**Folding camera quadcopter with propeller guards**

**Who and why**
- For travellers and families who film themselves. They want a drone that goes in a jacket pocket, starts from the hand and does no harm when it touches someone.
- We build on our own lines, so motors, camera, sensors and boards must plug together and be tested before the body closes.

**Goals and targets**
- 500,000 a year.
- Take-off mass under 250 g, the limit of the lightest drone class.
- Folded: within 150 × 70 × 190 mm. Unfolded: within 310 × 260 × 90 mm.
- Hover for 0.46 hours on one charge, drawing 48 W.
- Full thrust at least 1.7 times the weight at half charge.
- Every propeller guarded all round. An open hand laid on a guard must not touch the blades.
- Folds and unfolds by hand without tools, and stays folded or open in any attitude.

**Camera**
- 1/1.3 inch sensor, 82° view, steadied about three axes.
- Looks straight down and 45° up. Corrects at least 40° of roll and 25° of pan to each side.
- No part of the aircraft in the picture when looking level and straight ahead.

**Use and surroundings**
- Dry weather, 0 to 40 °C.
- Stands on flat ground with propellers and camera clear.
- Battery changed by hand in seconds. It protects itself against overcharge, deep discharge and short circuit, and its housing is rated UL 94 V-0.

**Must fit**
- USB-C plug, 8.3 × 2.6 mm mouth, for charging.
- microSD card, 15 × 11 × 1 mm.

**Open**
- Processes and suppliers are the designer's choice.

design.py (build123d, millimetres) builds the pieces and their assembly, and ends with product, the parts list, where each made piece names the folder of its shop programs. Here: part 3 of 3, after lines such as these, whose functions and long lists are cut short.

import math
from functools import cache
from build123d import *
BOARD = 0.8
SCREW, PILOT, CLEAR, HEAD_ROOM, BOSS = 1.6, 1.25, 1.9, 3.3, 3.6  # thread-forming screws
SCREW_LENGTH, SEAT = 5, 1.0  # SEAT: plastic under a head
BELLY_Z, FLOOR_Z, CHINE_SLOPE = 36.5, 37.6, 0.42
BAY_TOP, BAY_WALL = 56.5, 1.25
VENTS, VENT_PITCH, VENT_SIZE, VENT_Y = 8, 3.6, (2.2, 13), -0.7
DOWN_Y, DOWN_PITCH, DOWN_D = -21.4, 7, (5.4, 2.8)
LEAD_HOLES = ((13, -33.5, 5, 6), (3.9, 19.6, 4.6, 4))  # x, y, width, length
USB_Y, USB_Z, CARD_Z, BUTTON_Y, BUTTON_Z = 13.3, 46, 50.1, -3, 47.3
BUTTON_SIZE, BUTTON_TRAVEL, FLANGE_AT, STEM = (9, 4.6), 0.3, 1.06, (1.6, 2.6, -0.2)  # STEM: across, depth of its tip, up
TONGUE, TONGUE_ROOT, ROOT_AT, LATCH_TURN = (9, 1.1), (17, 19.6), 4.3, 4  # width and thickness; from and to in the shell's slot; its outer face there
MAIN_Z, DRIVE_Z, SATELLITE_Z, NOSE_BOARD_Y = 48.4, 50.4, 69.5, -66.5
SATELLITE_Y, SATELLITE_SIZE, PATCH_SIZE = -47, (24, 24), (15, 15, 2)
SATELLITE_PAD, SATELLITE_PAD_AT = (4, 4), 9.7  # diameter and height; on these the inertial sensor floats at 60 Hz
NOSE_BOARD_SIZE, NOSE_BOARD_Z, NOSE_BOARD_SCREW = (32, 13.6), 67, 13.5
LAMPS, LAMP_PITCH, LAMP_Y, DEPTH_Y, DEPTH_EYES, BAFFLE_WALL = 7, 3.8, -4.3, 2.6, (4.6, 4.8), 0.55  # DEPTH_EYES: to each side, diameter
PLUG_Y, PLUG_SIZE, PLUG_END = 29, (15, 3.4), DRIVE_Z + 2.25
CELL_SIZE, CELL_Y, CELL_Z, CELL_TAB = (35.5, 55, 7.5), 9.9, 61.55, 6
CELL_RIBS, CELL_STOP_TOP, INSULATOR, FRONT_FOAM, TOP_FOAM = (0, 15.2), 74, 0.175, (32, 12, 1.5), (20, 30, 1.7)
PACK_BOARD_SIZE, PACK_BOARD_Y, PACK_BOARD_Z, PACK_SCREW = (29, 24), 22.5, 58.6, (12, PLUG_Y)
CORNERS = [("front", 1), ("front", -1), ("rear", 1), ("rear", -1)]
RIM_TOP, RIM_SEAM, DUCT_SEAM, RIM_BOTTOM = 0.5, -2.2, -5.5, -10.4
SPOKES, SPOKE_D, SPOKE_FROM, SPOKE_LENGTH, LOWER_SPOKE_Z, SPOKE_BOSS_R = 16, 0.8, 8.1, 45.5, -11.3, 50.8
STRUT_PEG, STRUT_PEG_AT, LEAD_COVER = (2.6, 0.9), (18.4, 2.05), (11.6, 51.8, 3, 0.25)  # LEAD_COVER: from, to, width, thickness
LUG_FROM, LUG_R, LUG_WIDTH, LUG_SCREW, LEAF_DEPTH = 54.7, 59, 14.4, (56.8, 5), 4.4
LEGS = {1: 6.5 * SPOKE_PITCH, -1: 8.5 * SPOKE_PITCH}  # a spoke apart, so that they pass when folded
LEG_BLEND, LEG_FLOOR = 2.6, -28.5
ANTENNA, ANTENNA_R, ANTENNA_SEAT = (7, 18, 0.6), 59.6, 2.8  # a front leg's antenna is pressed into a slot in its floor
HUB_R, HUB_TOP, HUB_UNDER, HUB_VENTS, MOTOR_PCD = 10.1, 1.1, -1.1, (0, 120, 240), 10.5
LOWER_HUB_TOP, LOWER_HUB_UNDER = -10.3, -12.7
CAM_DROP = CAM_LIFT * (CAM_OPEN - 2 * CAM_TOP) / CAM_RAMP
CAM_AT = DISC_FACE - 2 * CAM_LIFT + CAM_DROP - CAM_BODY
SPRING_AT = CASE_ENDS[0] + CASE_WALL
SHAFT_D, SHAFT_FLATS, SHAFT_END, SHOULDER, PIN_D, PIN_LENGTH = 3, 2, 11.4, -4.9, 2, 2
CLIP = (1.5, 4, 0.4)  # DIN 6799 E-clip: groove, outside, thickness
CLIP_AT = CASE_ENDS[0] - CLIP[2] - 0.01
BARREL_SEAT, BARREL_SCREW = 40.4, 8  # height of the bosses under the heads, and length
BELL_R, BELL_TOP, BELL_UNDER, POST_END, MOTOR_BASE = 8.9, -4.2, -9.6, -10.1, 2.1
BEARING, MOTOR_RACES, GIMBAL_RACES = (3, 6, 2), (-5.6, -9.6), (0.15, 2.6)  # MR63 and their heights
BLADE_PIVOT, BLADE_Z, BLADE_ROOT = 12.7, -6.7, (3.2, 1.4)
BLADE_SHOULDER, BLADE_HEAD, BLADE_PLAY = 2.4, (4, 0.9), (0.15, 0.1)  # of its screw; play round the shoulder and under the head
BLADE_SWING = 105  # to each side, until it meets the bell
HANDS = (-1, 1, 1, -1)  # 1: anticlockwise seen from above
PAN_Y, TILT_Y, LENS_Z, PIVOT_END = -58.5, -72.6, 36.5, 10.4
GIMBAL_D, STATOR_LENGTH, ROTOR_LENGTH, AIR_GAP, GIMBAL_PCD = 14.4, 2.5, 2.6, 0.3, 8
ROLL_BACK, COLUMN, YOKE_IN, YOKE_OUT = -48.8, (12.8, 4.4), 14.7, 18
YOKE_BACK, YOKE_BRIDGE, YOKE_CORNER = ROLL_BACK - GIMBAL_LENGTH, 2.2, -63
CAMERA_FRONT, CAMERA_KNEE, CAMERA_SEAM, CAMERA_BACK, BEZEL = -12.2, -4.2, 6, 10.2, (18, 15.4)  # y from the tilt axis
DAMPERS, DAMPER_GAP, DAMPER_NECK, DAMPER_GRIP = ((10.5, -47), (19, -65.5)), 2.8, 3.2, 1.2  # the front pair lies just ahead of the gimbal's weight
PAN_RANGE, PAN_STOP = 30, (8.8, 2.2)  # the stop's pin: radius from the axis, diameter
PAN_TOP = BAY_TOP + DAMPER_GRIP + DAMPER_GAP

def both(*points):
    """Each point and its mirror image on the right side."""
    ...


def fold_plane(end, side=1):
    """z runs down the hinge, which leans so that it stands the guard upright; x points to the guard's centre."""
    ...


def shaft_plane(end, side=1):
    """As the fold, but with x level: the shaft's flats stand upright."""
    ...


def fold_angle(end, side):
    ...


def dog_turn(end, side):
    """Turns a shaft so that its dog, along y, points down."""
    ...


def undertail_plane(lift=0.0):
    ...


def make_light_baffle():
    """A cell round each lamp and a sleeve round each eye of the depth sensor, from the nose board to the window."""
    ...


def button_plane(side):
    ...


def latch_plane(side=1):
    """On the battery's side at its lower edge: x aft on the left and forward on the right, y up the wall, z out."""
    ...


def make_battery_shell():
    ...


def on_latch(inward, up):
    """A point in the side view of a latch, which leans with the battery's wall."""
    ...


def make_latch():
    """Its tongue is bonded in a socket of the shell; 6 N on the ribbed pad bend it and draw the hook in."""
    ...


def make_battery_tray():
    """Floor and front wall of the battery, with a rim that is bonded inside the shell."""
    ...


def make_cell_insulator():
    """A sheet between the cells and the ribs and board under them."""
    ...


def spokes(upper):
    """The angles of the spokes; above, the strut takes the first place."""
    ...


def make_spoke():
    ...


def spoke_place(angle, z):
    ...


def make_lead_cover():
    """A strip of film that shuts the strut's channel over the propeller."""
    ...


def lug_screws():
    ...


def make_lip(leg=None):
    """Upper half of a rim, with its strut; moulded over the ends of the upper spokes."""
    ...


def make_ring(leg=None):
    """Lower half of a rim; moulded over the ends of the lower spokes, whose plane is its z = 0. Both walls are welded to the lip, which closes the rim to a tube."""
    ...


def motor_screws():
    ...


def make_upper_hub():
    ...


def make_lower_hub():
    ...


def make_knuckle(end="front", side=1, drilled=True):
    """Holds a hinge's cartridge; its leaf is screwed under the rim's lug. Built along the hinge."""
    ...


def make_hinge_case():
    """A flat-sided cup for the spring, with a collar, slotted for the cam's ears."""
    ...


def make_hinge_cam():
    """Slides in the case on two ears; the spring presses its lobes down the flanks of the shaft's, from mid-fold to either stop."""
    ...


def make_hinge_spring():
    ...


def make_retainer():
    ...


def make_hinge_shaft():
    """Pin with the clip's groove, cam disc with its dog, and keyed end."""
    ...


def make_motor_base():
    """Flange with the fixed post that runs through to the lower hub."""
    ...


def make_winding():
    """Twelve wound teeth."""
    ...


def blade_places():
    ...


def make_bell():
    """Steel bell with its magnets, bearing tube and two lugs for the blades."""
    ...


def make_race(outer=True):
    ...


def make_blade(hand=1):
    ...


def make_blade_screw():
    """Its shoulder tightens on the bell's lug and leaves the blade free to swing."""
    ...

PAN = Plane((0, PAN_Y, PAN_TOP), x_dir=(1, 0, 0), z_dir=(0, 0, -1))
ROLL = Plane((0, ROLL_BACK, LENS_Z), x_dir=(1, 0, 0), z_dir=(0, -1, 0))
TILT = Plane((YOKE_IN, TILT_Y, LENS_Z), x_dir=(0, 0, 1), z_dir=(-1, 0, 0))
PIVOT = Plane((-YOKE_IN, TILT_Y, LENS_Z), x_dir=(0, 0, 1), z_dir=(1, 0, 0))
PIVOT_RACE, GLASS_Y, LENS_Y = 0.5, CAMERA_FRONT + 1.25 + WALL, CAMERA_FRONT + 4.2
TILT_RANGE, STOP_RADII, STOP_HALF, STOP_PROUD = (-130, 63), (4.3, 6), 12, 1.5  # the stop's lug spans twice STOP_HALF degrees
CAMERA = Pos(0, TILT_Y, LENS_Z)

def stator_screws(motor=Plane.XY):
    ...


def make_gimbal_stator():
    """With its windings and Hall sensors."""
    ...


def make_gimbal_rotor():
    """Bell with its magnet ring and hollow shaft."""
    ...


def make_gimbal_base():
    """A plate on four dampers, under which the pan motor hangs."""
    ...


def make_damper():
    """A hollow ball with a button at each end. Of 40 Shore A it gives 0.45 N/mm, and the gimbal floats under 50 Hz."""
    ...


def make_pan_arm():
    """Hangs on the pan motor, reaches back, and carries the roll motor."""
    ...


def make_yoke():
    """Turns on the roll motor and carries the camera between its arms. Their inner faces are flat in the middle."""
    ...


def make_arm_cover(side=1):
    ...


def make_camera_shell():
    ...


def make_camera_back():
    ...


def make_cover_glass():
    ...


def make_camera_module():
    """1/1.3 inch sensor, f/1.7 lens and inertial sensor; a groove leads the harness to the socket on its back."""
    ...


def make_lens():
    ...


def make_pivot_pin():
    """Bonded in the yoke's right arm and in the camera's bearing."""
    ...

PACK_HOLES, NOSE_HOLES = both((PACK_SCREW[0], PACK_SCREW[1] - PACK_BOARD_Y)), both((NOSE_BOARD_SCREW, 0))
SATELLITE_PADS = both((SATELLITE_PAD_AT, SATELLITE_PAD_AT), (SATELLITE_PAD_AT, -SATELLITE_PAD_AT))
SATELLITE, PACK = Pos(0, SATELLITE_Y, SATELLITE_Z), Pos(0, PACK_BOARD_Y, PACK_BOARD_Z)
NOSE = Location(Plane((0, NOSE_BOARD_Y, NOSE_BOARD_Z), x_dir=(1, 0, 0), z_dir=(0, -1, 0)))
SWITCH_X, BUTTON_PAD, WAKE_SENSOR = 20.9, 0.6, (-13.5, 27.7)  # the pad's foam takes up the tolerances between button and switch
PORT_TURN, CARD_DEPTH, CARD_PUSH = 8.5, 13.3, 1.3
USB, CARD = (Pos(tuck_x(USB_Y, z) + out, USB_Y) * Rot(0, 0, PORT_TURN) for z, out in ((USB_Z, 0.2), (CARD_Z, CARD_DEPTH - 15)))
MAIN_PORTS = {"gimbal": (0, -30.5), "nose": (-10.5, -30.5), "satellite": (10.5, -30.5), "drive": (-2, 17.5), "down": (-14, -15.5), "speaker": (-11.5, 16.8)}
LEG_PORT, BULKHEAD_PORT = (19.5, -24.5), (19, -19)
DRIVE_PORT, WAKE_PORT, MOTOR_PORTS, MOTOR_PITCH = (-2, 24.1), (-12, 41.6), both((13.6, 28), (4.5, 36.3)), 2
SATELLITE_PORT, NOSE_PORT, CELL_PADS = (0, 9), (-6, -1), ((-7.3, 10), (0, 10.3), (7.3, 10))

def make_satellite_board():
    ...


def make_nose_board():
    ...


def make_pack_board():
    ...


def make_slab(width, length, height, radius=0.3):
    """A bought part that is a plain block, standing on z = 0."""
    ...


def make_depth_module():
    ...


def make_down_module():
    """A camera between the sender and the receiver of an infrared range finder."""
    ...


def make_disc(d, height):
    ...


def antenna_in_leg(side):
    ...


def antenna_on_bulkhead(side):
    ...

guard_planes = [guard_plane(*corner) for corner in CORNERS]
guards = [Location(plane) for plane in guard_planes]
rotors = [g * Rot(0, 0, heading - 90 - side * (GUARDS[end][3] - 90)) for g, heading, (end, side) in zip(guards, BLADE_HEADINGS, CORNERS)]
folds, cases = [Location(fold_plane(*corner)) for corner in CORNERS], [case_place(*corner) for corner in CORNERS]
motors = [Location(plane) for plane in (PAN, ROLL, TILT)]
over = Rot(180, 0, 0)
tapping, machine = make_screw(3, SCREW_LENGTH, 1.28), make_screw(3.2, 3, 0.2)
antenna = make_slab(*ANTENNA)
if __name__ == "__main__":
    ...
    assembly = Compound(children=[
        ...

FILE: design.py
        Pos(0, DOWN_Y, FLOOR_Z) * make_down_module(),  # Downward sensor-1
        Pos(0, VENT_Y + 1, FLOOR_Z + 0.5) * make_slab(14, 8, 2.4, 1.5),  # Speaker-1
        Location(undertail_plane(BAY_WALL)) * Pos(*WAKE_SENSOR) * make_slab(3, 3, 1.1),  # Wake sensor-1
        NOSE * make_nose_board(),  # Nose board-1
        NOSE * Pos(0, DEPTH_Y, BOARD) * make_depth_module(),  # Depth sensor-1
        *[NOSE * Pos(x, y, BOARD) * tapping for x, y in NOSE_HOLES],  # Nose board screw
        NOSE * make_light_baffle(),  # Light baffle-1
        SATELLITE * make_satellite_board(),  # Satellite board-1
        SATELLITE * Pos(0, 0, BOARD) * make_slab(*PATCH_SIZE, 1),  # Patch antenna-1
        *[SATELLITE * Pos(x, y, BOARD) * make_disc(*SATELLITE_PAD) for x, y in SATELLITE_PADS],  # Satellite pad
        *[f(side) * antenna for f in (antenna_in_leg, antenna_on_bulkhead) for side in (1, -1)],  # Antenna
        Location() * make_battery_shell(),  # Battery shell-1
        Location() * make_battery_tray(),  # Battery tray-1
        *[Location(latch_plane(side)) * make_latch() for side in (1, -1)],  # Latch
        *[Pos(0, CELL_Y, CELL_Z + k * (CELL_SIZE[2] + 0.05)) * make_slab(*CELL_SIZE, 2) for k in range(2)],  # Cell
        Pos(0, CELL_Y, CELL_Z - INSULATOR) * make_cell_insulator(),  # Cell insulator-1
        Pos(0, CELL_Y - CELL_SIZE[1] / 2, CELL_Z + CELL_SIZE[2]) * Rot(90, 0, 0) * make_slab(*FRONT_FOAM),  # Front cell pad-1
        Pos(0, CELL_Y, CELL_Z + 2 * CELL_SIZE[2] + 0.05) * make_slab(*TOP_FOAM),  # Top cell pad-1
        PACK * make_pack_board(),  # Protection board-1
        *[PACK * Pos(x, y, BOARD) * tapping for x, y in PACK_HOLES],  # Protection board screw
        Pos(0, PLUG_Y, PLUG_END) * make_slab(*PLUG_SIZE, PACK_BOARD_Z - PLUG_END),  # Battery plug-1
        guards[0] * make_lip(LEGS[1]),  # Left lip-1
        guards[1] * make_lip(LEGS[-1]),  # Right lip-1
        *[g * make_lip() for g in guards[2:]],  # Rear lip
        guards[0] * Pos(0, 0, LOWER_SPOKE_Z) * make_ring(LEGS[1]),  # Left ring-1
        guards[1] * Pos(0, 0, LOWER_SPOKE_Z) * make_ring(LEGS[-1]),  # Right ring-1
        *[g * Pos(0, 0, LOWER_SPOKE_Z) * make_ring() for g in guards[2:]],  # Rear ring
        *[g * Pos(sum(LEAD_COVER[:2]) / 2, 0, RIM_SEAM - LEAD_COVER[3]) * make_lead_cover() for g in guards],  # Lead cover
        *[g * make_upper_hub() for g in guards],  # Upper hub
        *[g * make_lower_hub() for g in guards],  # Lower hub
        *[g * spoke_place(a, 0) * make_spoke() for g in guards for a in spokes(True)],  # Upper spoke
        *[g * spoke_place(a, LOWER_SPOKE_Z) * make_spoke() for g in guards for a in spokes(False)],  # Lower spoke
        folds[0] * make_knuckle("front", 1),  # Front left knuckle-1
        folds[1] * make_knuckle("front", -1),  # Front right knuckle-1
        folds[2] * make_knuckle("rear", 1),  # Rear left knuckle-1
        folds[3] * make_knuckle("rear", -1),  # Rear right knuckle-1
        guards[3] * Pos(LUG_SCREW[0], 0, RIM_SEAM - 3.08) * make_disc(2.5, 3),  # Wake magnet-1
        *[g * Pos(x, y, RIM_TOP - 1.3) * tapping for g in guards for x, y in lug_screws()],  # Knuckle screw
        *[place * make_hinge_case() for place in cases],  # Hinge case
        *[place * Pos(0, 0, SPRING_AT) * make_hinge_spring() for place in cases],  # Hinge spring
        *[place * Pos(0, 0, CAM_AT) * make_hinge_cam() for place in cases],  # Hinge cam
        *[place * Pos(0, 0, CLIP_AT) * make_retainer() for place in cases],  # Retainer
        *[Location(shaft_plane(*corner)) * dog_turn(*corner) * make_hinge_shaft() for corner in CORNERS],  # Hinge shaft
        *[g * make_motor_base() for g in guards],  # Motor base
        *[g * make_winding() for g in guards],  # Motor stator
        *[r * make_bell() for r in rotors],  # Motor bell
        *[g * Pos(0, 0, z) * make_race(False) for g in guards for z in MOTOR_RACES],  # Motor inner race
        *[g * Pos(0, 0, z) * make_race(True) for g in guards for z in MOTOR_RACES],  # Motor outer race
        *[g * Pos(0, 0, HUB_TOP - 1.3) * place * machine for g in guards for place in motor_screws()],  # Motor screw
        *[g * Pos(0, 0, LOWER_HUB_UNDER + 1.3) * over * machine for g in guards],  # Hub screw
        *[r * place * make_blade(1) for r, hand in zip(rotors, HANDS) if hand > 0 for place in blade_places()],  # Anticlockwise blade
        *[r * place * make_blade(-1) for r, hand in zip(rotors, HANDS) if hand < 0 for place in blade_places()],  # Clockwise blade
        *[r * place * make_blade_screw() for r in rotors for place in blade_places()],  # Blade screw
        *[Pos(x, y, PAN_TOP - DAMPER_GAP / 2) * make_damper() for x, y in both(*DAMPERS)],  # Damper
        Location() * make_gimbal_base(),  # Gimbal base-1
        Location() * make_pan_arm(),  # Pan arm-1
        Location() * make_yoke(),  # Yoke-1
        Location(TILT) * make_arm_cover(1),  # Left arm cover-1
        Location(PIVOT) * make_arm_cover(-1),  # Right arm cover-1
        *[m * make_gimbal_stator() for m in motors],  # Gimbal stator
        *[m * make_gimbal_rotor() for m in motors],  # Gimbal rotor
        *[m * Pos(0, 0, z) * make_race(False) for m in motors for z in GIMBAL_RACES],  # Gimbal inner race
        *[m * Pos(0, 0, z) * make_race(True) for m in motors for z in GIMBAL_RACES],  # Gimbal outer race
        *[place * Pos(0, 0, -SEAT) * over * machine for m in (PAN, ROLL, TILT) for place in stator_screws(m)],  # Stator screw
        Location(PIVOT) * make_pivot_pin(),  # Pivot pin-1
        Location(PIVOT.offset(PIVOT_RACE)) * make_race(False),  # Pivot inner race-1
        Location(PIVOT.offset(PIVOT_RACE)) * make_race(True),  # Pivot outer race-1
        CAMERA * make_camera_shell(),  # Camera shell-1
        CAMERA * make_camera_back(),  # Camera back-1
        CAMERA * make_cover_glass(),  # Cover glass-1
        CAMERA * make_camera_module(),  # Camera module-1
        CAMERA * make_lens(),  # Camera lens-1
    ])

    # ---- What it is made of ----
    WHITE, GREY = "#e4e4e2 plastic", "#38393c plastic"
    NAMES = ["front left", "front right", "rear left", "rear right"]
    ROTOR_MOTOR = "brushless outrunner motor 1503, 2.8 mN m/A, 0.4 ohm, 7.2 V 4 A"
    GIMBAL_MOTOR = "brushless gimbal motor 14 mm with Hall sensors, 7 mN m/A, 5 V 0.3 A, 0.7 A peak"
    PIVOT_BEARING, TACT = "ball bearing MR63 3 x 6 x 2", "side-push tactile switch 12 V 50 mA"

    def made(folder, material, finish, **more):
        return {"folder": folder, "material": material, "finish": finish, **more}

    def bought(name, material, finish, grams, **more):
        return {"bought": name, "material": material, "finish": finish, "grams": grams, **more}

    def tapped(places, top, depth, male=False):
        return [{"male": male, "d": SCREW, "pitch": 0.35, "from": xyz((p * Pos(0, 0, top)).position), "to": xyz((p * Pos(0, 0, top - depth)).position)} for p in places]

    def xyz(vector):
        return [round(v, 4) for v in Vector(vector)]

    def some(name, each, index=0):
        """The copies of a piece that belong to one guard or motor."""
        return [f"{name}-{each * index + k + 1}" for k in range(each)]

    pieces = {
        "Lower body": made("lower_body", "PC-ABS", WHITE),
        "Nose cover": made("nose_cover", "ABS", WHITE),
        "Window": made("window", "PC", "#0b0b0d plastic"),
        "Deck": made("deck", "ABS", WHITE),
        "Left button": made("left_button", "ABS", WHITE),
        "Right button": made("right_button", "ABS", WHITE),
        "Hinge barrel": made("hinge_barrel", "PA6-GF30", WHITE),
        "Tail foot": made("tail_foot", "PA6-GF30", WHITE),
        "Battery shell": made("battery_shell", "PC-ABS V0", WHITE),
        "Battery tray": made("battery_tray", "PC-ABS V0", WHITE),
        "Latch": made("latch", "PC-ABS V0", "#d2d3d2 plastic"),
        # Rims of polypropylene are light and tough, and take up no water, so they don't swell against their spokes
        **{f"{hand} {half}": made(f"{hand}_{half}".lower(), "PP", WHITE) for half in ("lip", "ring") for hand in ("Left", "Right", "Rear")},
        "Lead cover": made("lead_cover", "PP", "black plastic"),
        "Upper hub": made("upper_hub", "ABS", WHITE),
        "Lower hub": made("lower_hub", "ABS", WHITE),

        **{f"{name.capitalize()} knuckle": made(f"{name} knuckle".replace(" ", "_"), "PA6-GF30", WHITE) for name in NAMES},
        "Anticlockwise blade": made("anticlockwise_blade", "PA6-GF30", GREY),
        "Clockwise blade": made("clockwise_blade", "PA6-GF30", GREY),
        **{name: made(name.lower().replace(" ", "_"), "silicone", "black rubber") for name in ("Damper", "Light baffle")},
        "Cell insulator": made("cell_insulator", "PC", "black plastic"),
        **{name: made(name.lower().replace(" ", "_"), "PA6-GF30", GREY) for name in ("Gimbal base", "Pan arm", "Yoke", "Left arm cover", "Right arm cover", "Camera shell", "Camera back")},
        **{f"Hinge {part}": made(f"hinge_{part}", "stainless steel 420", "stainless steel") for part in ("case", "cam", "shaft")},
        "Hinge spring": made("hinge_spring", "spring steel", "steel"),
        "Pivot pin": made("pivot_pin", "stainless steel 304", "stainless steel"),
        "Heat sink": made("heat_sink", "aluminium 6063-T6", "aluminium"),
        **{name: made(name.lower().replace(" ", "_"), "FR4", "green") for name in ("Main board", "Drive board", "Satellite board", "Nose board", "Protection board")},
        **{f"{name} screw": {"bought": f"TAPPING {SCREW}x{SCREW_LENGTH}"}
           for name in ("Foot", "Deck", "Cover", "Main board", "Sink", "Nose board", "Protection board", "Knuckle")},
        "Barrel screw": {"bought": f"TAPPING {SCREW}x{BARREL_SCREW}"},
        **{f"{name} screw": {"bought": f"ISO7045 M{SCREW}x3"} for name in ("Motor", "Hub", "Stator")},  # each has a locking patch on its thread
        "Blade screw": bought(f"shoulder screw M{SCREW}, shoulder {BLADE_SHOULDER} x {BLADE_ROOT[1] + BLADE_PLAY[1]:g}, class 10.9, with locking patch", "steel", "blackened steel", 0.15,
                              threads=tapped([Pos()], 0, 2.1, male=True)),
        **{name: bought(f"pultruded carbon fibre rod {SPOKE_D} x {SPOKE_LENGTH}", "carbon fibre", "#1d1d1f plastic", 0.035) for name in ("Upper spoke", "Lower spoke")},
        "Retainer": {"bought": f"DIN6799 {CLIP[0]}"},
        "Wake magnet": bought("neodymium disc magnet N52 2.5 x 3", "neodymium", "nickel", 0.11),
        "Motor base": bought(ROTOR_MOTOR, "aluminium", "aluminium", 0.7, threads=[*tapped(motor_screws(), HUB_UNDER, MOTOR_BASE), *tapped([Pos()], POST_END, -3.5)]),
        "Motor stator": bought(ROTOR_MOTOR, "copper", "copper", 3.2),
        "Motor bell": bought(ROTOR_MOTOR, "steel", "blackened steel", 2.9, threads=tapped(blade_places(), 0, 2.2)),
        "Motor inner race": bought(ROTOR_MOTOR, "steel", "steel", 0.08),
        "Motor outer race": bought(ROTOR_MOTOR, "steel", "steel", 0.14),
        "Gimbal stator": bought(GIMBAL_MOTOR, "aluminium", GREY, 1.7, threads=tapped(stator_screws(), 0, -STATOR_LENGTH - 0.4)),
        "Gimbal rotor": bought(GIMBAL_MOTOR, "steel", GREY, 1.1),
        "Gimbal inner race": bought(GIMBAL_MOTOR, "steel", "steel", 0.08),
        "Gimbal outer race": bought(GIMBAL_MOTOR, "steel", "steel", 0.14),
        "Pivot inner race": bought(PIVOT_BEARING, "steel", "steel", 0.08),
        "Pivot outer race": bought(PIVOT_BEARING, "steel", "steel", 0.14),
        "Cover glass": bought("cover glass 13 x 10.4 x 0.5", "glass", "clear", 0.17),
        "Camera module": bought("camera module 1/1.3 inch with inertial sensor, 3.3 V 0.5 W", "plastic", "black plastic", 4.5),
        "Camera lens": bought("camera module 1/1.3 inch with inertial sensor, 3.3 V 0.5 W", "glass", "#16222e plastic", 0.1),
        "Depth sensor": bought("infrared time-of-flight depth module, 3.3 V 0.4 W", "plastic", "black plastic", 1.1),
        "Downward sensor": bought("downward camera and infrared range module, 3.3 V 0.3 W", "plastic", "black plastic", 1.2),
        "Speaker": bought("micro speaker 8 ohm 0.5 W", "plastic", "black plastic", 0.7),
        "Processor": bought("video processor with 1 GB of DRAM in its package, BGA 12 x 12, 2.5 W", "plastic", "black plastic", 0.4),
        "Thermal pad": bought("thermal pad 12 x 12 x 1, 6 W/mK, squeezed to 0.75", "silicone", "#7fa3c4 plastic", 0.2),
        "USB socket": bought("USB-C receptacle", "steel", "steel", 0.5),
        "Card socket": bought(f"push-push microSD socket, {CARD_PUSH} overtravel", "steel", "steel", 0.45),
        "Switch": bought(TACT, "plastic", "steel", 0.05),
        "Switch plunger": bought(TACT, "plastic", "black plastic", 0.01),
        "Button pad": bought("self-adhesive foam pad 1.6 x 0.8, squeezed to 0.6", "foam", "black rubber", 0.001),
        "Wake sensor": bought("Hall switch 2 mT on a flat lead, 3.3 V", "plastic", "black plastic", 0.03),
        "Battery socket": bought("five-blade battery socket, 25 A", "plastic", "black plastic", 0.7),
        "Battery plug": bought("five-blade battery plug, 25 A", "plastic", "black plastic", 0.8),
        "Patch antenna": bought("ceramic satellite patch antenna 15 x 15 x 2", "ceramic", "#c9b79c plastic", 2.2),
        "Satellite pad": bought("self-adhesive soft foam pad 4 x 4, 0.15 N/mm", "foam", "black rubber", 0.01),
        "Front cell pad": bought("self-adhesive foam pad 32 x 12 x 2, squeezed to 1.5", "foam", "black rubber", 0.08),
        "Top cell pad": bought("self-adhesive foam pad 20 x 30 x 2.5, squeezed to 1.7", "foam", "black rubber", 0.15),
        "Antenna": bought("printed antenna 2.4 and 5.8 GHz", "FR4", "black plastic", 0.15),
        "Cell": bought("lithium-ion pouch cell 3.58 V 3110 mAh", "aluminium", "aluminium", 35.5),
        "Foot pad": bought("self-adhesive rubber foot 7 x 0.8", "rubber", "#bfc0c0 plastic", 0.04),
    }

    # ---- The four guards with their rotors ----
    bodies, joins, joints, stops, drives, followers, springs, guard_groups = {"frame": []}, [], [], [], [], [], [], []

    def put(copies, way=None, travel=30, **more):
        return {"put": [copies] if isinstance(copies, str) else copies, **({"from": xyz(way), "travel": travel} if way is not None else {}), **more}

    def group(name, *steps):
        return {"group": name, "steps": list(steps)}

    def hinge(name, on, plane, **more):
        return {"name": name, "type": "hinge", "on": on, "moves": more.pop("moves", name), "at": xyz(plane.origin), "axis": xyz(plane.z_dir), **more}

    for i, (name, (end, side)) in enumerate(zip(NAMES, CORNERS)):
        n, up, fold, guard = i + 1, guard_planes[i].z_dir, fold_plane(end, side), f"{name} guard"
        lip, ring = (f"{('Left', 'Right', 'Rear', 'Rear')[i]} {half}-{max(1, i - 1)}" for half in ("lip", "ring"))
        knuckle, case, shaft, upper, lower = f"{name.capitalize()} knuckle-1", f"Hinge case-{n}", f"Hinge shaft-{n}", f"Upper hub-{n}", f"Lower hub-{n}"
        cam, spring, retainer, cam_body = f"Hinge cam-{n}", f"Hinge spring-{n}", f"Retainer-{n}", f"{name} cam"
        above, below = some("Upper spoke", SPOKES - 1, i), some("Lower spoke", SPOKES, i)
        fixed = [f"Motor base-{n}", f"Motor stator-{n}", *some("Motor inner race", 2, i)]
        turning = [f"Motor bell-{n}", *some("Motor outer race", 2, i)]
        blades = some("Anticlockwise blade" if HANDS[i] > 0 else "Clockwise blade", 2, HANDS[:i].count(HANDS[i]))
        antennas, magnets = [f"Antenna-{n}"] * (end == "front"), ["Wake magnet-1"] * (i == 3)
        bodies[guard] = [lip, ring, f"Lead cover-{n}", upper, lower, knuckle, case, spring, *above, *below, *fixed, *antennas, *magnets,
                         *some("Knuckle screw", 2, i), *some("Motor screw", 3, i), f"Hub screw-{n}"]
        bodies[cam_body] = [cam]
        bodies[f"{name} rotor"] = [*turning, *some("Blade screw", 2, i)]
        bodies.update({f"{name} blade {k}": [blade] for k, blade in enumerate(blades, 1)})
        joins += [[s, rim, "overmould"] for row, rim in ((above, lip), (below, ring)) for s in row]
        joins += [[s, hub, "glue"] for row, hub in ((above, upper), (below, lower)) for s in row]
        joins += [[upper, lip, "press"], [f"Lead cover-{n}", lip, "weld"], [ring, lip, "weld"],  # by hot plate; the stock that melts away isn't drawn
                  [case, knuckle, "press"],  # the press only takes up play: flats carry the torque, and the knuckle is trapped between the case's collar and the shaft's disc
                  *[[a, ring, "press"] for a in antennas], *[[m, knuckle, "glue"] for m in magnets]]
        joints += [hinge(f"{name} fold", "frame", fold, moves=guard, range=sorted((0, fold_angle(end, side))), holds_by=[cam, shaft], lifted=True),
                   {"name": cam_body, "type": "slide", "on": guard, "moves": cam_body, "at": xyz(fold.offset(CAM_AT).origin), "axis": xyz(fold.z_dir), "range": [-round(CAM_DROP + 0.02, 2), 0.3]},
                   hinge(f"{name} rotor", guard, guard_planes[i]),
                   *[hinge(f"{name} blade {k}", f"{name} rotor", Plane(rotors[i] * place), range=[-BLADE_SWING, BLADE_SWING], holds_by="load")  # flung straight in flight
                     for k, place in enumerate(blade_places(), 1)]]
        followers.append({"joint": cam_body, "between": [cam, shaft], "toward": 1})
        springs.append({"copy": spring, "from": [guard, xyz(fold.offset(SPRING_AT).origin)], "to": [cam_body, xyz(fold.offset(CAM_AT).origin)]})
        stops += [{"joint": f"{name} fold", "at": at, "between": pair} for at, pair in ((0, [lip, "Lower body-1"]), (fold_angle(end, side), [knuckle, shaft]))]
        stops += [{"joint": f"{name} blade {k}", "at": way * BLADE_SWING, "between": [blade, turning[0]]} for k, blade in enumerate(blades, 1) for way in (1, -1)]
        drives.append({"joint": f"{name} rotor", "by": [fixed[1], turning[0]], "rated": 0.007, "peak": 0.0112, "speed": 108000})
        guard_groups += [
            group(f"{name} motor", put(fixed + turning), put(blades, up), put(some("Blade screw", 2, i), up)),
            group(f"{name} knuckle", put(knuckle), put(case, -fold.z_dir), *[put(part, fold.z_dir) for part in (spring, cam, shaft)],  # cams, ears and pin are packed with PTFE grease
                  put(retainer, -Plane(cases[i]).x_dir, 10), *[put(m, up) for m in magnets]),
            group(f"{name} ring", put(below), put(ring, -up), *[put(a, up, 40) for a in antennas]),
            group(guard, put(above), put(lip, up), put(upper, up), put(f"@{name} motor", -up), put(some("Motor screw", 3, i), up), put(f"Lead cover-{n}", -up),
                  put(f"@{name} knuckle", -up), put(some("Knuckle screw", 2, i), up), put(f"@{name} ring", -up, 40), put(lower, -up), put(f"Hub screw-{n}", -up)),
            put(f"@{guard}", path=[xyz(fold.z_dir * (PIN_LENGTH + 0.15)), xyz(-up * 60)])]
        if end == "front":
            guard_groups += [put(f"Hinge barrel-{n}", (0, 0, -1)), put(some("Barrel screw", 2, i), (0, 0, 1))]

    # ---- Gimbal, buttons and battery ----
    stators = [[f"Gimbal stator-{i + 1}", *some("Gimbal outer race", 2, i)] for i in range(3)]
    bells = [[f"Gimbal rotor-{i + 1}", *some("Gimbal inner race", 2, i)] for i in range(3)]
    bodies["pan"] = [*bells[0], "Pan arm-1", *stators[1], *some("Stator screw", 2, 1)]
    bodies["roll"] = [*bells[1], "Yoke-1", "Left arm cover-1", "Right arm cover-1", *stators[2], *some("Stator screw", 2, 2), "Pivot pin-1", "Pivot inner race-1"]
    bodies["camera"] = [*bells[2], "Camera shell-1", "Camera back-1", "Cover glass-1", "Camera module-1", "Camera lens-1", "Pivot outer race-1"]
    bodies["battery"] = ["Battery shell-1", "Battery tray-1", *some("Latch", 2), *some("Cell", 2), "Cell insulator-1", "Front cell pad-1", "Top cell pad-1",
                         "Protection board-1", *some("Protection board screw", 2), "Battery plug-1"]
    # Roll ends a few degrees beyond its range, where the yoke meets the pan arm
    joints += [hinge("pan", "frame", PAN, range=[-PAN_RANGE, PAN_RANGE]), hinge("roll", "pan", ROLL, range=[-47, 47]), hinge("tilt", "roll", TILT, moves="camera", range=list(TILT_RANGE)),
               {"name": "battery", "type": "slide", "on": "frame", "moves": "battery", "at": [0, CELL_Y, CELL_Z], "axis": [0, 0, 1], "range": [0, 30], "comes_out": True,
                "after": {"left latch": LATCH_TURN, "right latch": LATCH_TURN}, "holds_by": "hand"}]  # at home, the latches hold it under the deck
    stops += [{"joint": "battery", "at": 0, "between": ["Battery tray-1", "Deck-1"]},
              *[{"joint": "pan", "at": end, "between": ["Pan arm-1", "Gimbal base-1"]} for end in (-PAN_RANGE, PAN_RANGE)],
              *[{"joint": "tilt", "at": end, "between": ["Camera shell-1", "Yoke-1"]} for end in TILT_RANGE]]
    drives += [{"joint": name, "by": [stators[i][0], bells[i][0]], "rated": 0.002, "peak": 0.005, "speed": 100} for i, name in enumerate(("pan", "roll", "tilt"))]
    limbs, bend = [], on_latch(ROOT_AT + TONGUE[1] / 2, TONGUE_ROOT[0] - 1.8)  # a tongue bends about the middle of its free length
    for n, (hand, side) in enumerate((("left", 1), ("right", -1)), 1):
        button, plunger = f"{hand.capitalize()} button-1", f"Switch plunger-{n}"
        bodies[f"{hand} button"] = [button, f"Button pad-{n}", plunger]  # the foam gives before the plunger moves
        joins.append([f"Button pad-{n}", button, "glue"])
        joints.append({"name": f"{hand} button", "type": "slide", "on": "frame", "moves": f"{hand} button", "at": xyz(button_plane(side).origin), "axis": [-side, 0, 0],
                       "range": [0, BUTTON_TRAVEL], "holds_by": [plunger, f"Switch-{n}"]})
        stops += [{"joint": f"{hand} button", "at": 0, "between": [button, "Lower body-1"]}, {"joint": f"{hand} button", "at": BUTTON_TRAVEL, "between": [plunger, f"Switch-{n}"]}]
        limbs.append({"name": f"{hand} latch", "of": f"Latch-{n}", "box": [[-7, -6, -7], [7, bend[0], 3]], "range": [0, LATCH_TURN],
                      "at": xyz(latch_plane(side).from_local_coords((0, *bend))), "axis": xyz(latch_plane(side).x_dir)})
    joins += [[a, b, "glue"] for a, b in (
        ("Window-1", "Lower body-1"), ("Downward sensor-1", "Lower body-1"), ("Speaker-1", "Lower body-1"), ("Wake sensor-1", "Lower body-1"), ("Foot pad-1", "Tail foot-1"),
        ("Thermal pad-1", "Heat sink-1"), ("Antenna-3", "Deck-1"), ("Antenna-4", "Deck-1"), ("Latch-1", "Battery shell-1"), ("Latch-2", "Battery shell-1"),
        ("Battery tray-1", "Battery shell-1"), ("Cell insulator-1", "Battery tray-1"), ("Cell-1", "Cell insulator-1"), ("Cell-2", "Cell-1"), ("Front cell pad-1", "Cell-2"),
        ("Top cell pad-1", "Cell-2"), *[(pad, other) for pad in some("Satellite pad", 4) for other in ("Satellite board-1", "Nose cover-1")],
        ("Gimbal rotor-1", "Pan arm-1"), ("Gimbal rotor-2", "Yoke-1"), ("Gimbal rotor-3", "Camera shell-1"), ("Pivot outer race-1", "Camera shell-1"),
        ("Pivot pin-1", "Yoke-1"), ("Pivot inner race-1", "Pivot pin-1"), ("Left arm cover-1", "Yoke-1"), ("Right arm cover-1", "Yoke-1"), ("Cover glass-1", "Camera shell-1"),
        ("Camera module-1", "Camera shell-1"), ("Camera back-1", "Camera shell-1"))]
    joins += [[a, f"{b} board-1", "solder"] for a, b in (
        ("Processor-1", "Main"), ("USB socket-1", "Main"), ("Card socket-1", "Main"), ("Switch-1", "Main"), ("Switch-2", "Main"), ("Battery socket-1", "Drive"),
        ("Depth sensor-1", "Nose"), ("Patch antenna-1", "Satellite"), ("Battery plug-1", "Protection"))]
    joins.append(["Light baffle-1", "Depth sensor-1", "press"])
    joins += [[damper, plate, "snap"] for damper in some("Damper", 4) for plate in ("Lower body-1", "Gimbal base-1")]

    LEFT, RIGHT, AFT, FORE, ABOVE, BELOW = (1, 0, 0), (-1, 0, 0), (0, 1, 0), (0, -1, 0), (0, 0, 1), (0, 0, -1)
    order = [
        put("Lower body-1"), *guard_groups,
        put("Tail foot-1", BELOW), put("Foot screw-1", BELOW), put("Foot pad-1", BELOW),
        group("left button", put("Left button-1"), put("Button pad-1", RIGHT)), put("@left button", path=[[-5, 0, 0], [0, 0, 30]]),
        group("right button", put("Right button-1"), put("Button pad-2", LEFT)), put("@right button", path=[[5, 0, 0], [0, 0, 30]]),
        put(["Downward sensor-1", "Speaker-1", "Wake sensor-1"], ABOVE), put("Heat sink-1", ABOVE), put(some("Sink screw", 2), ABOVE), put("Thermal pad-1", ABOVE),
        group("main board", put("Main board-1"), put(["Processor-1", "USB socket-1"], BELOW), put("Card socket-1", ABOVE),
              put(["Switch-1", "Switch plunger-1"], BELOW), put(["Switch-2", "Switch plunger-2"], BELOW)),
        put("@main board", turn={"at": xyz((USB * Pos(0, 0, USB_Z)).position), "axis": [0, 1, 0], "angle": 5}, path=[[-1.4, 0, 0], [0, 0, 30]]), put(some("Main board screw", 2), ABOVE),
        group("drive board", put("Drive board-1"), put("Battery socket-1", ABOVE)), put("@drive board", ABOVE),
        group("deck", put("Deck-1"), put(["Antenna-3", "Antenna-4"], FORE)), put("@deck", ABOVE), put(some("Deck screw", 4), ABOVE),
        group("camera", put("Camera shell-1"), put("Cover glass-1", AFT), put(["Camera module-1", "Camera lens-1"], AFT),
              put(["Pivot inner race-1", "Pivot outer race-1"], RIGHT), put(stators[2] + bells[2], LEFT)),
        group("yoke", put("Yoke-1"), put("@camera", FORE), put(some("Stator screw", 2, 2), LEFT), put("Pivot pin-1", RIGHT), put("Right arm cover-1", RIGHT)),
        group("gimbal", put("Pan arm-1"), put(stators[1] + bells[1], FORE), put(some("Stator screw", 2, 1), AFT), put(stators[0] + bells[0], ABOVE), put("@yoke", FORE),
              put("Camera back-1", path=[[0, 1.2, 0], [0, 0, -25]]), put("Left arm cover-1", LEFT)),  # these two close over the harness, once it is threaded and plugged in
        put(some("Damper", 4), ABOVE), put("Gimbal base-1", ABOVE), put("@gimbal", BELOW, 40), put(some("Stator screw", 2), ABOVE),
        group("nose board", put("Nose board-1"), put("Depth sensor-1", FORE), put("Light baffle-1", FORE)), put("@nose board", FORE), put(some("Nose board screw", 2), FORE), put("Window-1", FORE),
        group("satellite board", put("Satellite board-1"), put("Patch antenna-1", ABOVE), put(some("Satellite pad", 4), ABOVE)),
        group("nose cover", put("Nose cover-1"), put("@satellite board", BELOW)),
        put("@nose cover", ABOVE, 40), put(some("Cover screw", 2), BELOW, 40),
        group("protection board", put("Protection board-1"), put("Battery plug-1", BELOW)),
        group("battery shell", put("Battery shell-1"), *[put(f"Latch-{n}", path=[xyz(latch.from_local_coords((0, *on_latch(0, -3.2))) - latch.origin), xyz(latch.z_dir * -12)])
                                                       for n, latch in enumerate(map(latch_plane, (1, -1)), 1)]),
        group("cells", put("Cell-1"), put("Cell-2", ABOVE), put("Cell insulator-1", BELOW), put("Front cell pad-1", FORE), put("Top cell pad-1", ABOVE)),
        group("battery", put("Battery tray-1"), put("@protection board", ABOVE), put(some("Protection board screw", 2), ABOVE), put("@cells", ABOVE), put("@battery shell", ABOVE)),
        put("@battery", ABOVE)]

    # ---- Electrics ----
    # Battery rail: two cells, 7.16 V, 6.7 A hovering and 17 A at most, through a 20 A fuse, the protection board's switches and the blade plug to the drive board.
    # A gauge in the battery counts charge, balances the cells and reads their temperature, and reports on SDA and SCL; a divider on the main board backs it up.
    # From these the flight processor shows the charge, warns, returns and lands.
    # Each rotor motor: one sensorless three-phase bridge on the drive board, held to 4 A by its shunt; three 26 AWG cores in a braided sleeve, with a keyed plug.
    # Its back voltage is its encoder; its controller reports speed, current and faults.
    # Main board: battery rail by the board link, behind a 2 A fuse; converters give 5 V 1 A, 3.3 V 1 A, and 3.3 V 0.8 A for the video processor. USB-C charges the battery.
    # RUN switches these and the rotors' controllers; off, only the flight processor and the Hall switch sleep on a standby rail, at 0.05 mA.
    # The gimbal's bridges hang on RUN through a resistor, so that their overcurrent trip stops nothing but the gimbal.
    # Each gimbal motor: a bridge on the main board, 5 V 0.3 A and 0.7 A at the peak, and its Hall sensors; the camera, 3.3 V. They share a harness of 0.3 mm micro-coaxial wires,
    # twenty in the pan shaft. It is threaded from the top: each branch ends in a plug of 2 x 1 that passes the 2.4 bores lengthwise, and has slack to twist in each shaft.
    # Depth sensor and lamps, satellite receiver and inertial sensor, downward sensor: 3.3 V, one flat cable each. Speaker: two wires. Antennas: coaxial leads.
    # The power button and the Hall switch over the right rear guard's magnet wake it; the flight processor stops the bridges. There are no brakes and no fan.
    # The leads from below come up round the edges of the boards, and are plugged in on top before the deck goes on. Those to the guards loop inside the body, for the folds.
    POLYIMIDE, SLEEVE = "#b9791f plastic", "black rubber"

    def cable(d, finish, *runs):
        """Each run is a body, its frame, and points in that frame."""
        points = [(body, (frame * Pos(*p)).position) for body, frame, *run in runs for p in run]
        ways = [(b - a).normalized() for (_, a), (_, b) in zip(points, points[1:])]
        return {"d": d, "finish": finish, "through": [[body, xyz(p), xyz((a + b).normalized())] for (body, p), a, b in zip(points, [ways[0], *ways], [*ways, ways[-1]])]}

    def cores(lead, d, radius, starts):
        """The cores of a lead, side by side round its middle; each starts on its own pad."""
        def beside(point, way, k):
            return xyz(Vector(point) + Vector(way).cross(Vector(0, 0, 1)).normalized().rotate(Axis((0, 0, 0), way), 360 * k / len(starts)) * radius)
        return [{**lead, "d": d, "through": [[body, beside(p, way, k) if n else xyz(start), way] for n, (body, p, way) in enumerate(lead["through"])]}
                for k, start in enumerate(starts)]

    def ribbon(half_width, *points, d=0.3, finish=POLYIMIDE, skew=0):
        """A flat cable in the body, as its two edges: supply and return."""
        return [cable(d, finish, in_frame(*[(x + way * half_width, y + way * skew, z) for x, y, z in points])) for way in (1, -1)]

    def in_frame(*points, side=1):
        return ("frame", Pos(), *[(side * x, y, z) for x, y, z in points])

    def polar(radius, angle, z):
        return radius * math.cos(math.radians(angle)), radius * math.sin(math.radians(angle)), z

    def port(name):
        return (*MAIN_PORTS[name], MAIN_Z + BOARD)

    cables = []
    for i, (name, (end, side)) in enumerate(zip(NAMES, CORNERS)):
        pad, hole = (abs(MOTOR_PORTS[i][0]), MOTOR_PORTS[i][1], DRIVE_Z + BOARD), LEAD_HOLES[end == "rear"][:2]
        way = ([pad, (15.6, 30.2, 52.4), (18.8, 31, 52.3), (20.5, 31.2, 50.8), (19, 29.8, 48.6), (15.5, 23, 46.8), (12.4, 16.5, 45), (10.8, 12, 41.2), (10.5, 5, 39.5), (11, -12, 39.5),
                (12.4, -17, 42.5), (12.6, -22, 44.2), (12.6, -27, 42), (12.8, -30.5, 39), (*hole, 37), (17, -37.2, 35.4), (22.5, -37.6, 35.6)] if end == "front" else
               [pad, (7, 33.8, 52.6), (12, 33.2, 53), (18, 33.2, 52.4), (20.2, 33.4, 50.8), (18, 33, 48.6), (12, 32.5, 48), (7.5, 31.5, 48), (8.5, 28.5, 47.6), (11.5, 25, 47.2),
                (10.5, 21.6, 46.4), (6.8, 20.2, 45.6), (4.2, 19.7, 44.3), (*hole, 42.6), (7, 22, 40.3)])
        strut = [(LUG_R, -0.35 * side, -1.25), (55, -0.35 * side, -1.25), *[(x, 0, -1.25) for x in (52, 30, 21)]]
        lead = cable(1.5, SLEEVE, in_frame(*way, side=side), (f"{name} guard", guards[i], *strut, (11, 0, -1.3), (7.4, 0, -2.2), (5.2, 0, -3.9)))
        cables += cores(lead, 0.65, 0.4, [(MOTOR_PORTS[i][0] + k * MOTOR_PITCH, *pad[1:]) for k in (-1, 0, 1)])
        if end == "front":
            turn = LEGS[side] if LEGS[side] < 180 else LEGS[side] - 360
            rim = [polar(54.6, turn * k / 9, -6) for k in range(2, 9)]
            cables.append(cable(0.5, SLEEVE, in_frame((*LEG_PORT, MAIN_Z + BOARD), (22.4, -24.2, 50.4), (24.4, -23.6, 48.8), (22, -22.4, 45), (17, -22.5, 41), (15.5, -27, 39.5),
                                                       (14.4, -32.5, 37), (18, -36, 35.5), (23, -36.6, 35.9), side=side),
                                (f"{name} guard", guards[i], (LUG_R, 0.8 * side, -1.3), (55.5, 0.8 * side, -1.3), (53.9, 0.8 * side, -3.6), polar(53.7, turn / 30, -6), polar(53.8, turn / 9, -6),
                                 *rim, polar(56.5, turn, -6), polar(59.2, turn, -8.5), polar(ANTENNA_R, turn, LEG_FLOOR - ANTENNA_SEAT + ANTENNA[1]))))
            cables.append(cable(0.5, SLEEVE, in_frame((*BULKHEAD_PORT, MAIN_Z + BOARD), (18.4, -19.6, 54), (17, -20.4, 59), side=side)))

    def to_gimbal(k, *runs):
        """Up the bay's back wall and over the base; the branches lie side by side, each as its supply and its return."""
        middle = cable(0.6, SLEEVE, in_frame(port("gimbal"), (0, -33, 57), (0, -40, 63), (0, PAN_Y + 4, 64.8), (0, PAN_Y + 0.3, 62.4)), *runs)
        pair = []
        for row in (-1, 1):
            beside, through = Vector(1, 0, 0), []
            for body, point, way in middle["through"]:
                beside = (beside - Vector(way) * beside.dot(Vector(way))).normalized()
                through.append([body, xyz(Vector(point) + beside * k * 0.62 + Vector(way).cross(beside) * row * 0.31), way])
            through[0][1] = xyz(Vector(port("gimbal")) + Vector(1.6 * (k + 0.5) + 0.4 * row, 0, 0))
            pair.append({**middle, "through": through})
        return pair

    pan_shaft = ("pan", Pos(), (0, PAN_Y, PAN_TOP - 1), (0, PAN_Y, 53.6), (0, PAN_Y + 3, 51.2), (0, ROLL_BACK, 51), (0, ROLL_BACK + 3, 48), (0, ROLL_BACK + 3, 39.5))
    roll_shaft = ("roll", Pos(), (0, ROLL_BACK, LENS_Z), (0, YOKE_BACK - 1.4, LENS_Z), (3, -57.7, LENS_Z), (7.2, -57.9, LENS_Z), (12, -62.6, LENS_Z), (14, -64.6, LENS_Z),
                  (16.3, -66, LENS_Z), (16.5, -70.4, LENS_Z))
    cables += [
        *to_gimbal(-2, in_frame((1.2, PAN_Y - 3, PAN_TOP))),
        *to_gimbal(1, pan_shaft, ("pan", Pos(), (0, ROLL_BACK, LENS_Z + 1.4))),
        *to_gimbal(-1, pan_shaft, roll_shaft, ("roll", Pos(), (YOKE_IN, TILT_Y + 1.4, LENS_Z))),
        *to_gimbal(0, pan_shaft, roll_shaft, ("camera", Pos(), (YOKE_IN, TILT_Y, LENS_Z), (9, TILT_Y, LENS_Z), (7, TILT_Y + 2, LENS_Z), (6.7, TILT_Y + 5, LENS_Z),
                                              (4.5, TILT_Y + 6.8, LENS_Z), (0, TILT_Y + CAMERA_SEAM - 0.2, LENS_Z))),
        *ribbon(0.6, port("nose"), (-10.5, -33, 58), (-10, -40, 64.5), (-7, -57, 65.6), (NOSE_PORT[0], NOSE_BOARD_Y, NOSE_BOARD_Z + NOSE_PORT[1])),
        *ribbon(0.6, port("satellite"), (10, -31, 58), (4, -34.5, 65.5), (SATELLITE_PORT[0], SATELLITE_Y + SATELLITE_PORT[1], SATELLITE_Z)),
        *ribbon(1.6, port("drive"), (MAIN_PORTS["drive"][0], 20.5, 53.2), (*DRIVE_PORT, DRIVE_Z + BOARD), d=0.4),
        *ribbon(0, port("down"), (-21, -15.4, 50.6), (-24.4, -15.6, 48.8), (-21, -17.5, 45), (-9, DOWN_Y, 43.6), (-7, DOWN_Y, FLOOR_Z + 4.5), skew=0.6),
        *ribbon(0.6, port("speaker"), (-11, 20.2, 50), (-10.4, 21.3, 48.8), (-8.6, 19.6, 47.4), (-2, 14, 46), (0, 9, 44), (0, 7.8, 40.5), (0, VENT_Y + 5, 39.2), d=0.5, finish="red rubber"),
        *ribbon(0.8, (*WAKE_SENSOR, 46.5), (-16.5, 32, 47.3), (-17.6, 39.6, 48.6), (-17.6, 41.2, 50.8), (-15.4, 42, 52.6), (*WAKE_PORT, DRIVE_Z + BOARD), skew=0.4)]
    for k, pads in enumerate((CELL_PADS[:2], CELL_PADS[1:])):  # the cells lie in series: each has its minus tab on the right
        z, back = CELL_Z + (k + 0.5) * CELL_SIZE[2], CELL_Y + CELL_SIZE[1] / 2 + 2.2 + 0.8 * k
        finish = POLYIMIDE if k else "nickel"  # the upper cell's tabs pass the lower one's, and are wrapped in tape from the pouch to their pads
        for (x, y), tab in zip(pads, (-CELL_TAB, CELL_TAB)):
            x = x or tab / 4  # two tabs share the middle pad
            cables.append(cable(0.5, finish, ("battery", Pos(), (tab, CELL_Y + CELL_SIZE[1] / 2, z), (tab, back, z - 1.8), ((tab + x) / 2, back, 61.6), (x, 36.5, 60.2),
                                              (x, PACK_BOARD_Y + y, PACK_BOARD_Z + BOARD))))

    spin = lambda turns: {f"{name} rotor": 360 * turns * hand for name, hand in zip(NAMES, HANDS)}
    folded = lambda end, share: {f"{name} fold": share * fold_angle(*corner) for name, corner in zip(NAMES, CORNERS) if corner[0] == end}
    product = {
        "name": "Folding camera quadcopter with spoked propeller guards",
        "yearly": 500000,
        "pieces": pieces, "bodies": bodies, "joins": joins, "joints": joints, "stops": stops,
        "followers": followers, "springs": springs, "limbs": limbs, "drives": drives,
        "tools": [{"on": "Camera shell-1", "at": [0, TILT_Y + CAMERA_FRONT, LENS_Z], "payload_kg": 0}],
        "balances": True,
        "cables": cables,
        "order": order,
        "show": [{"move": folded("rear", 1), "seconds": 0.7}, {"move": folded("front", 1), "seconds": 0.7},
                 {"move": folded("front", 0), "seconds": 0.7}, {"move": folded("rear", 0), "seconds": 0.7},
                 {"move": {**spin(3), "tilt": -90}, "seconds": 1.1, "steady": True},
                 {"move": {**spin(6), "tilt": 20, "pan": 20}, "seconds": 1.1, "steady": True},
                 {"move": {**spin(9), "tilt": 0, "pan": -20, "roll": 25}, "seconds": 1, "steady": True},
                 {"move": {**spin(12), "pan": 0, "roll": 0}, "seconds": 0.8, "steady": True}],
        "spec": {"size": [280, 233, 79], "grams": 249, "volts": 7.16, "watts": 48, "run_hours": 0.46},
    }
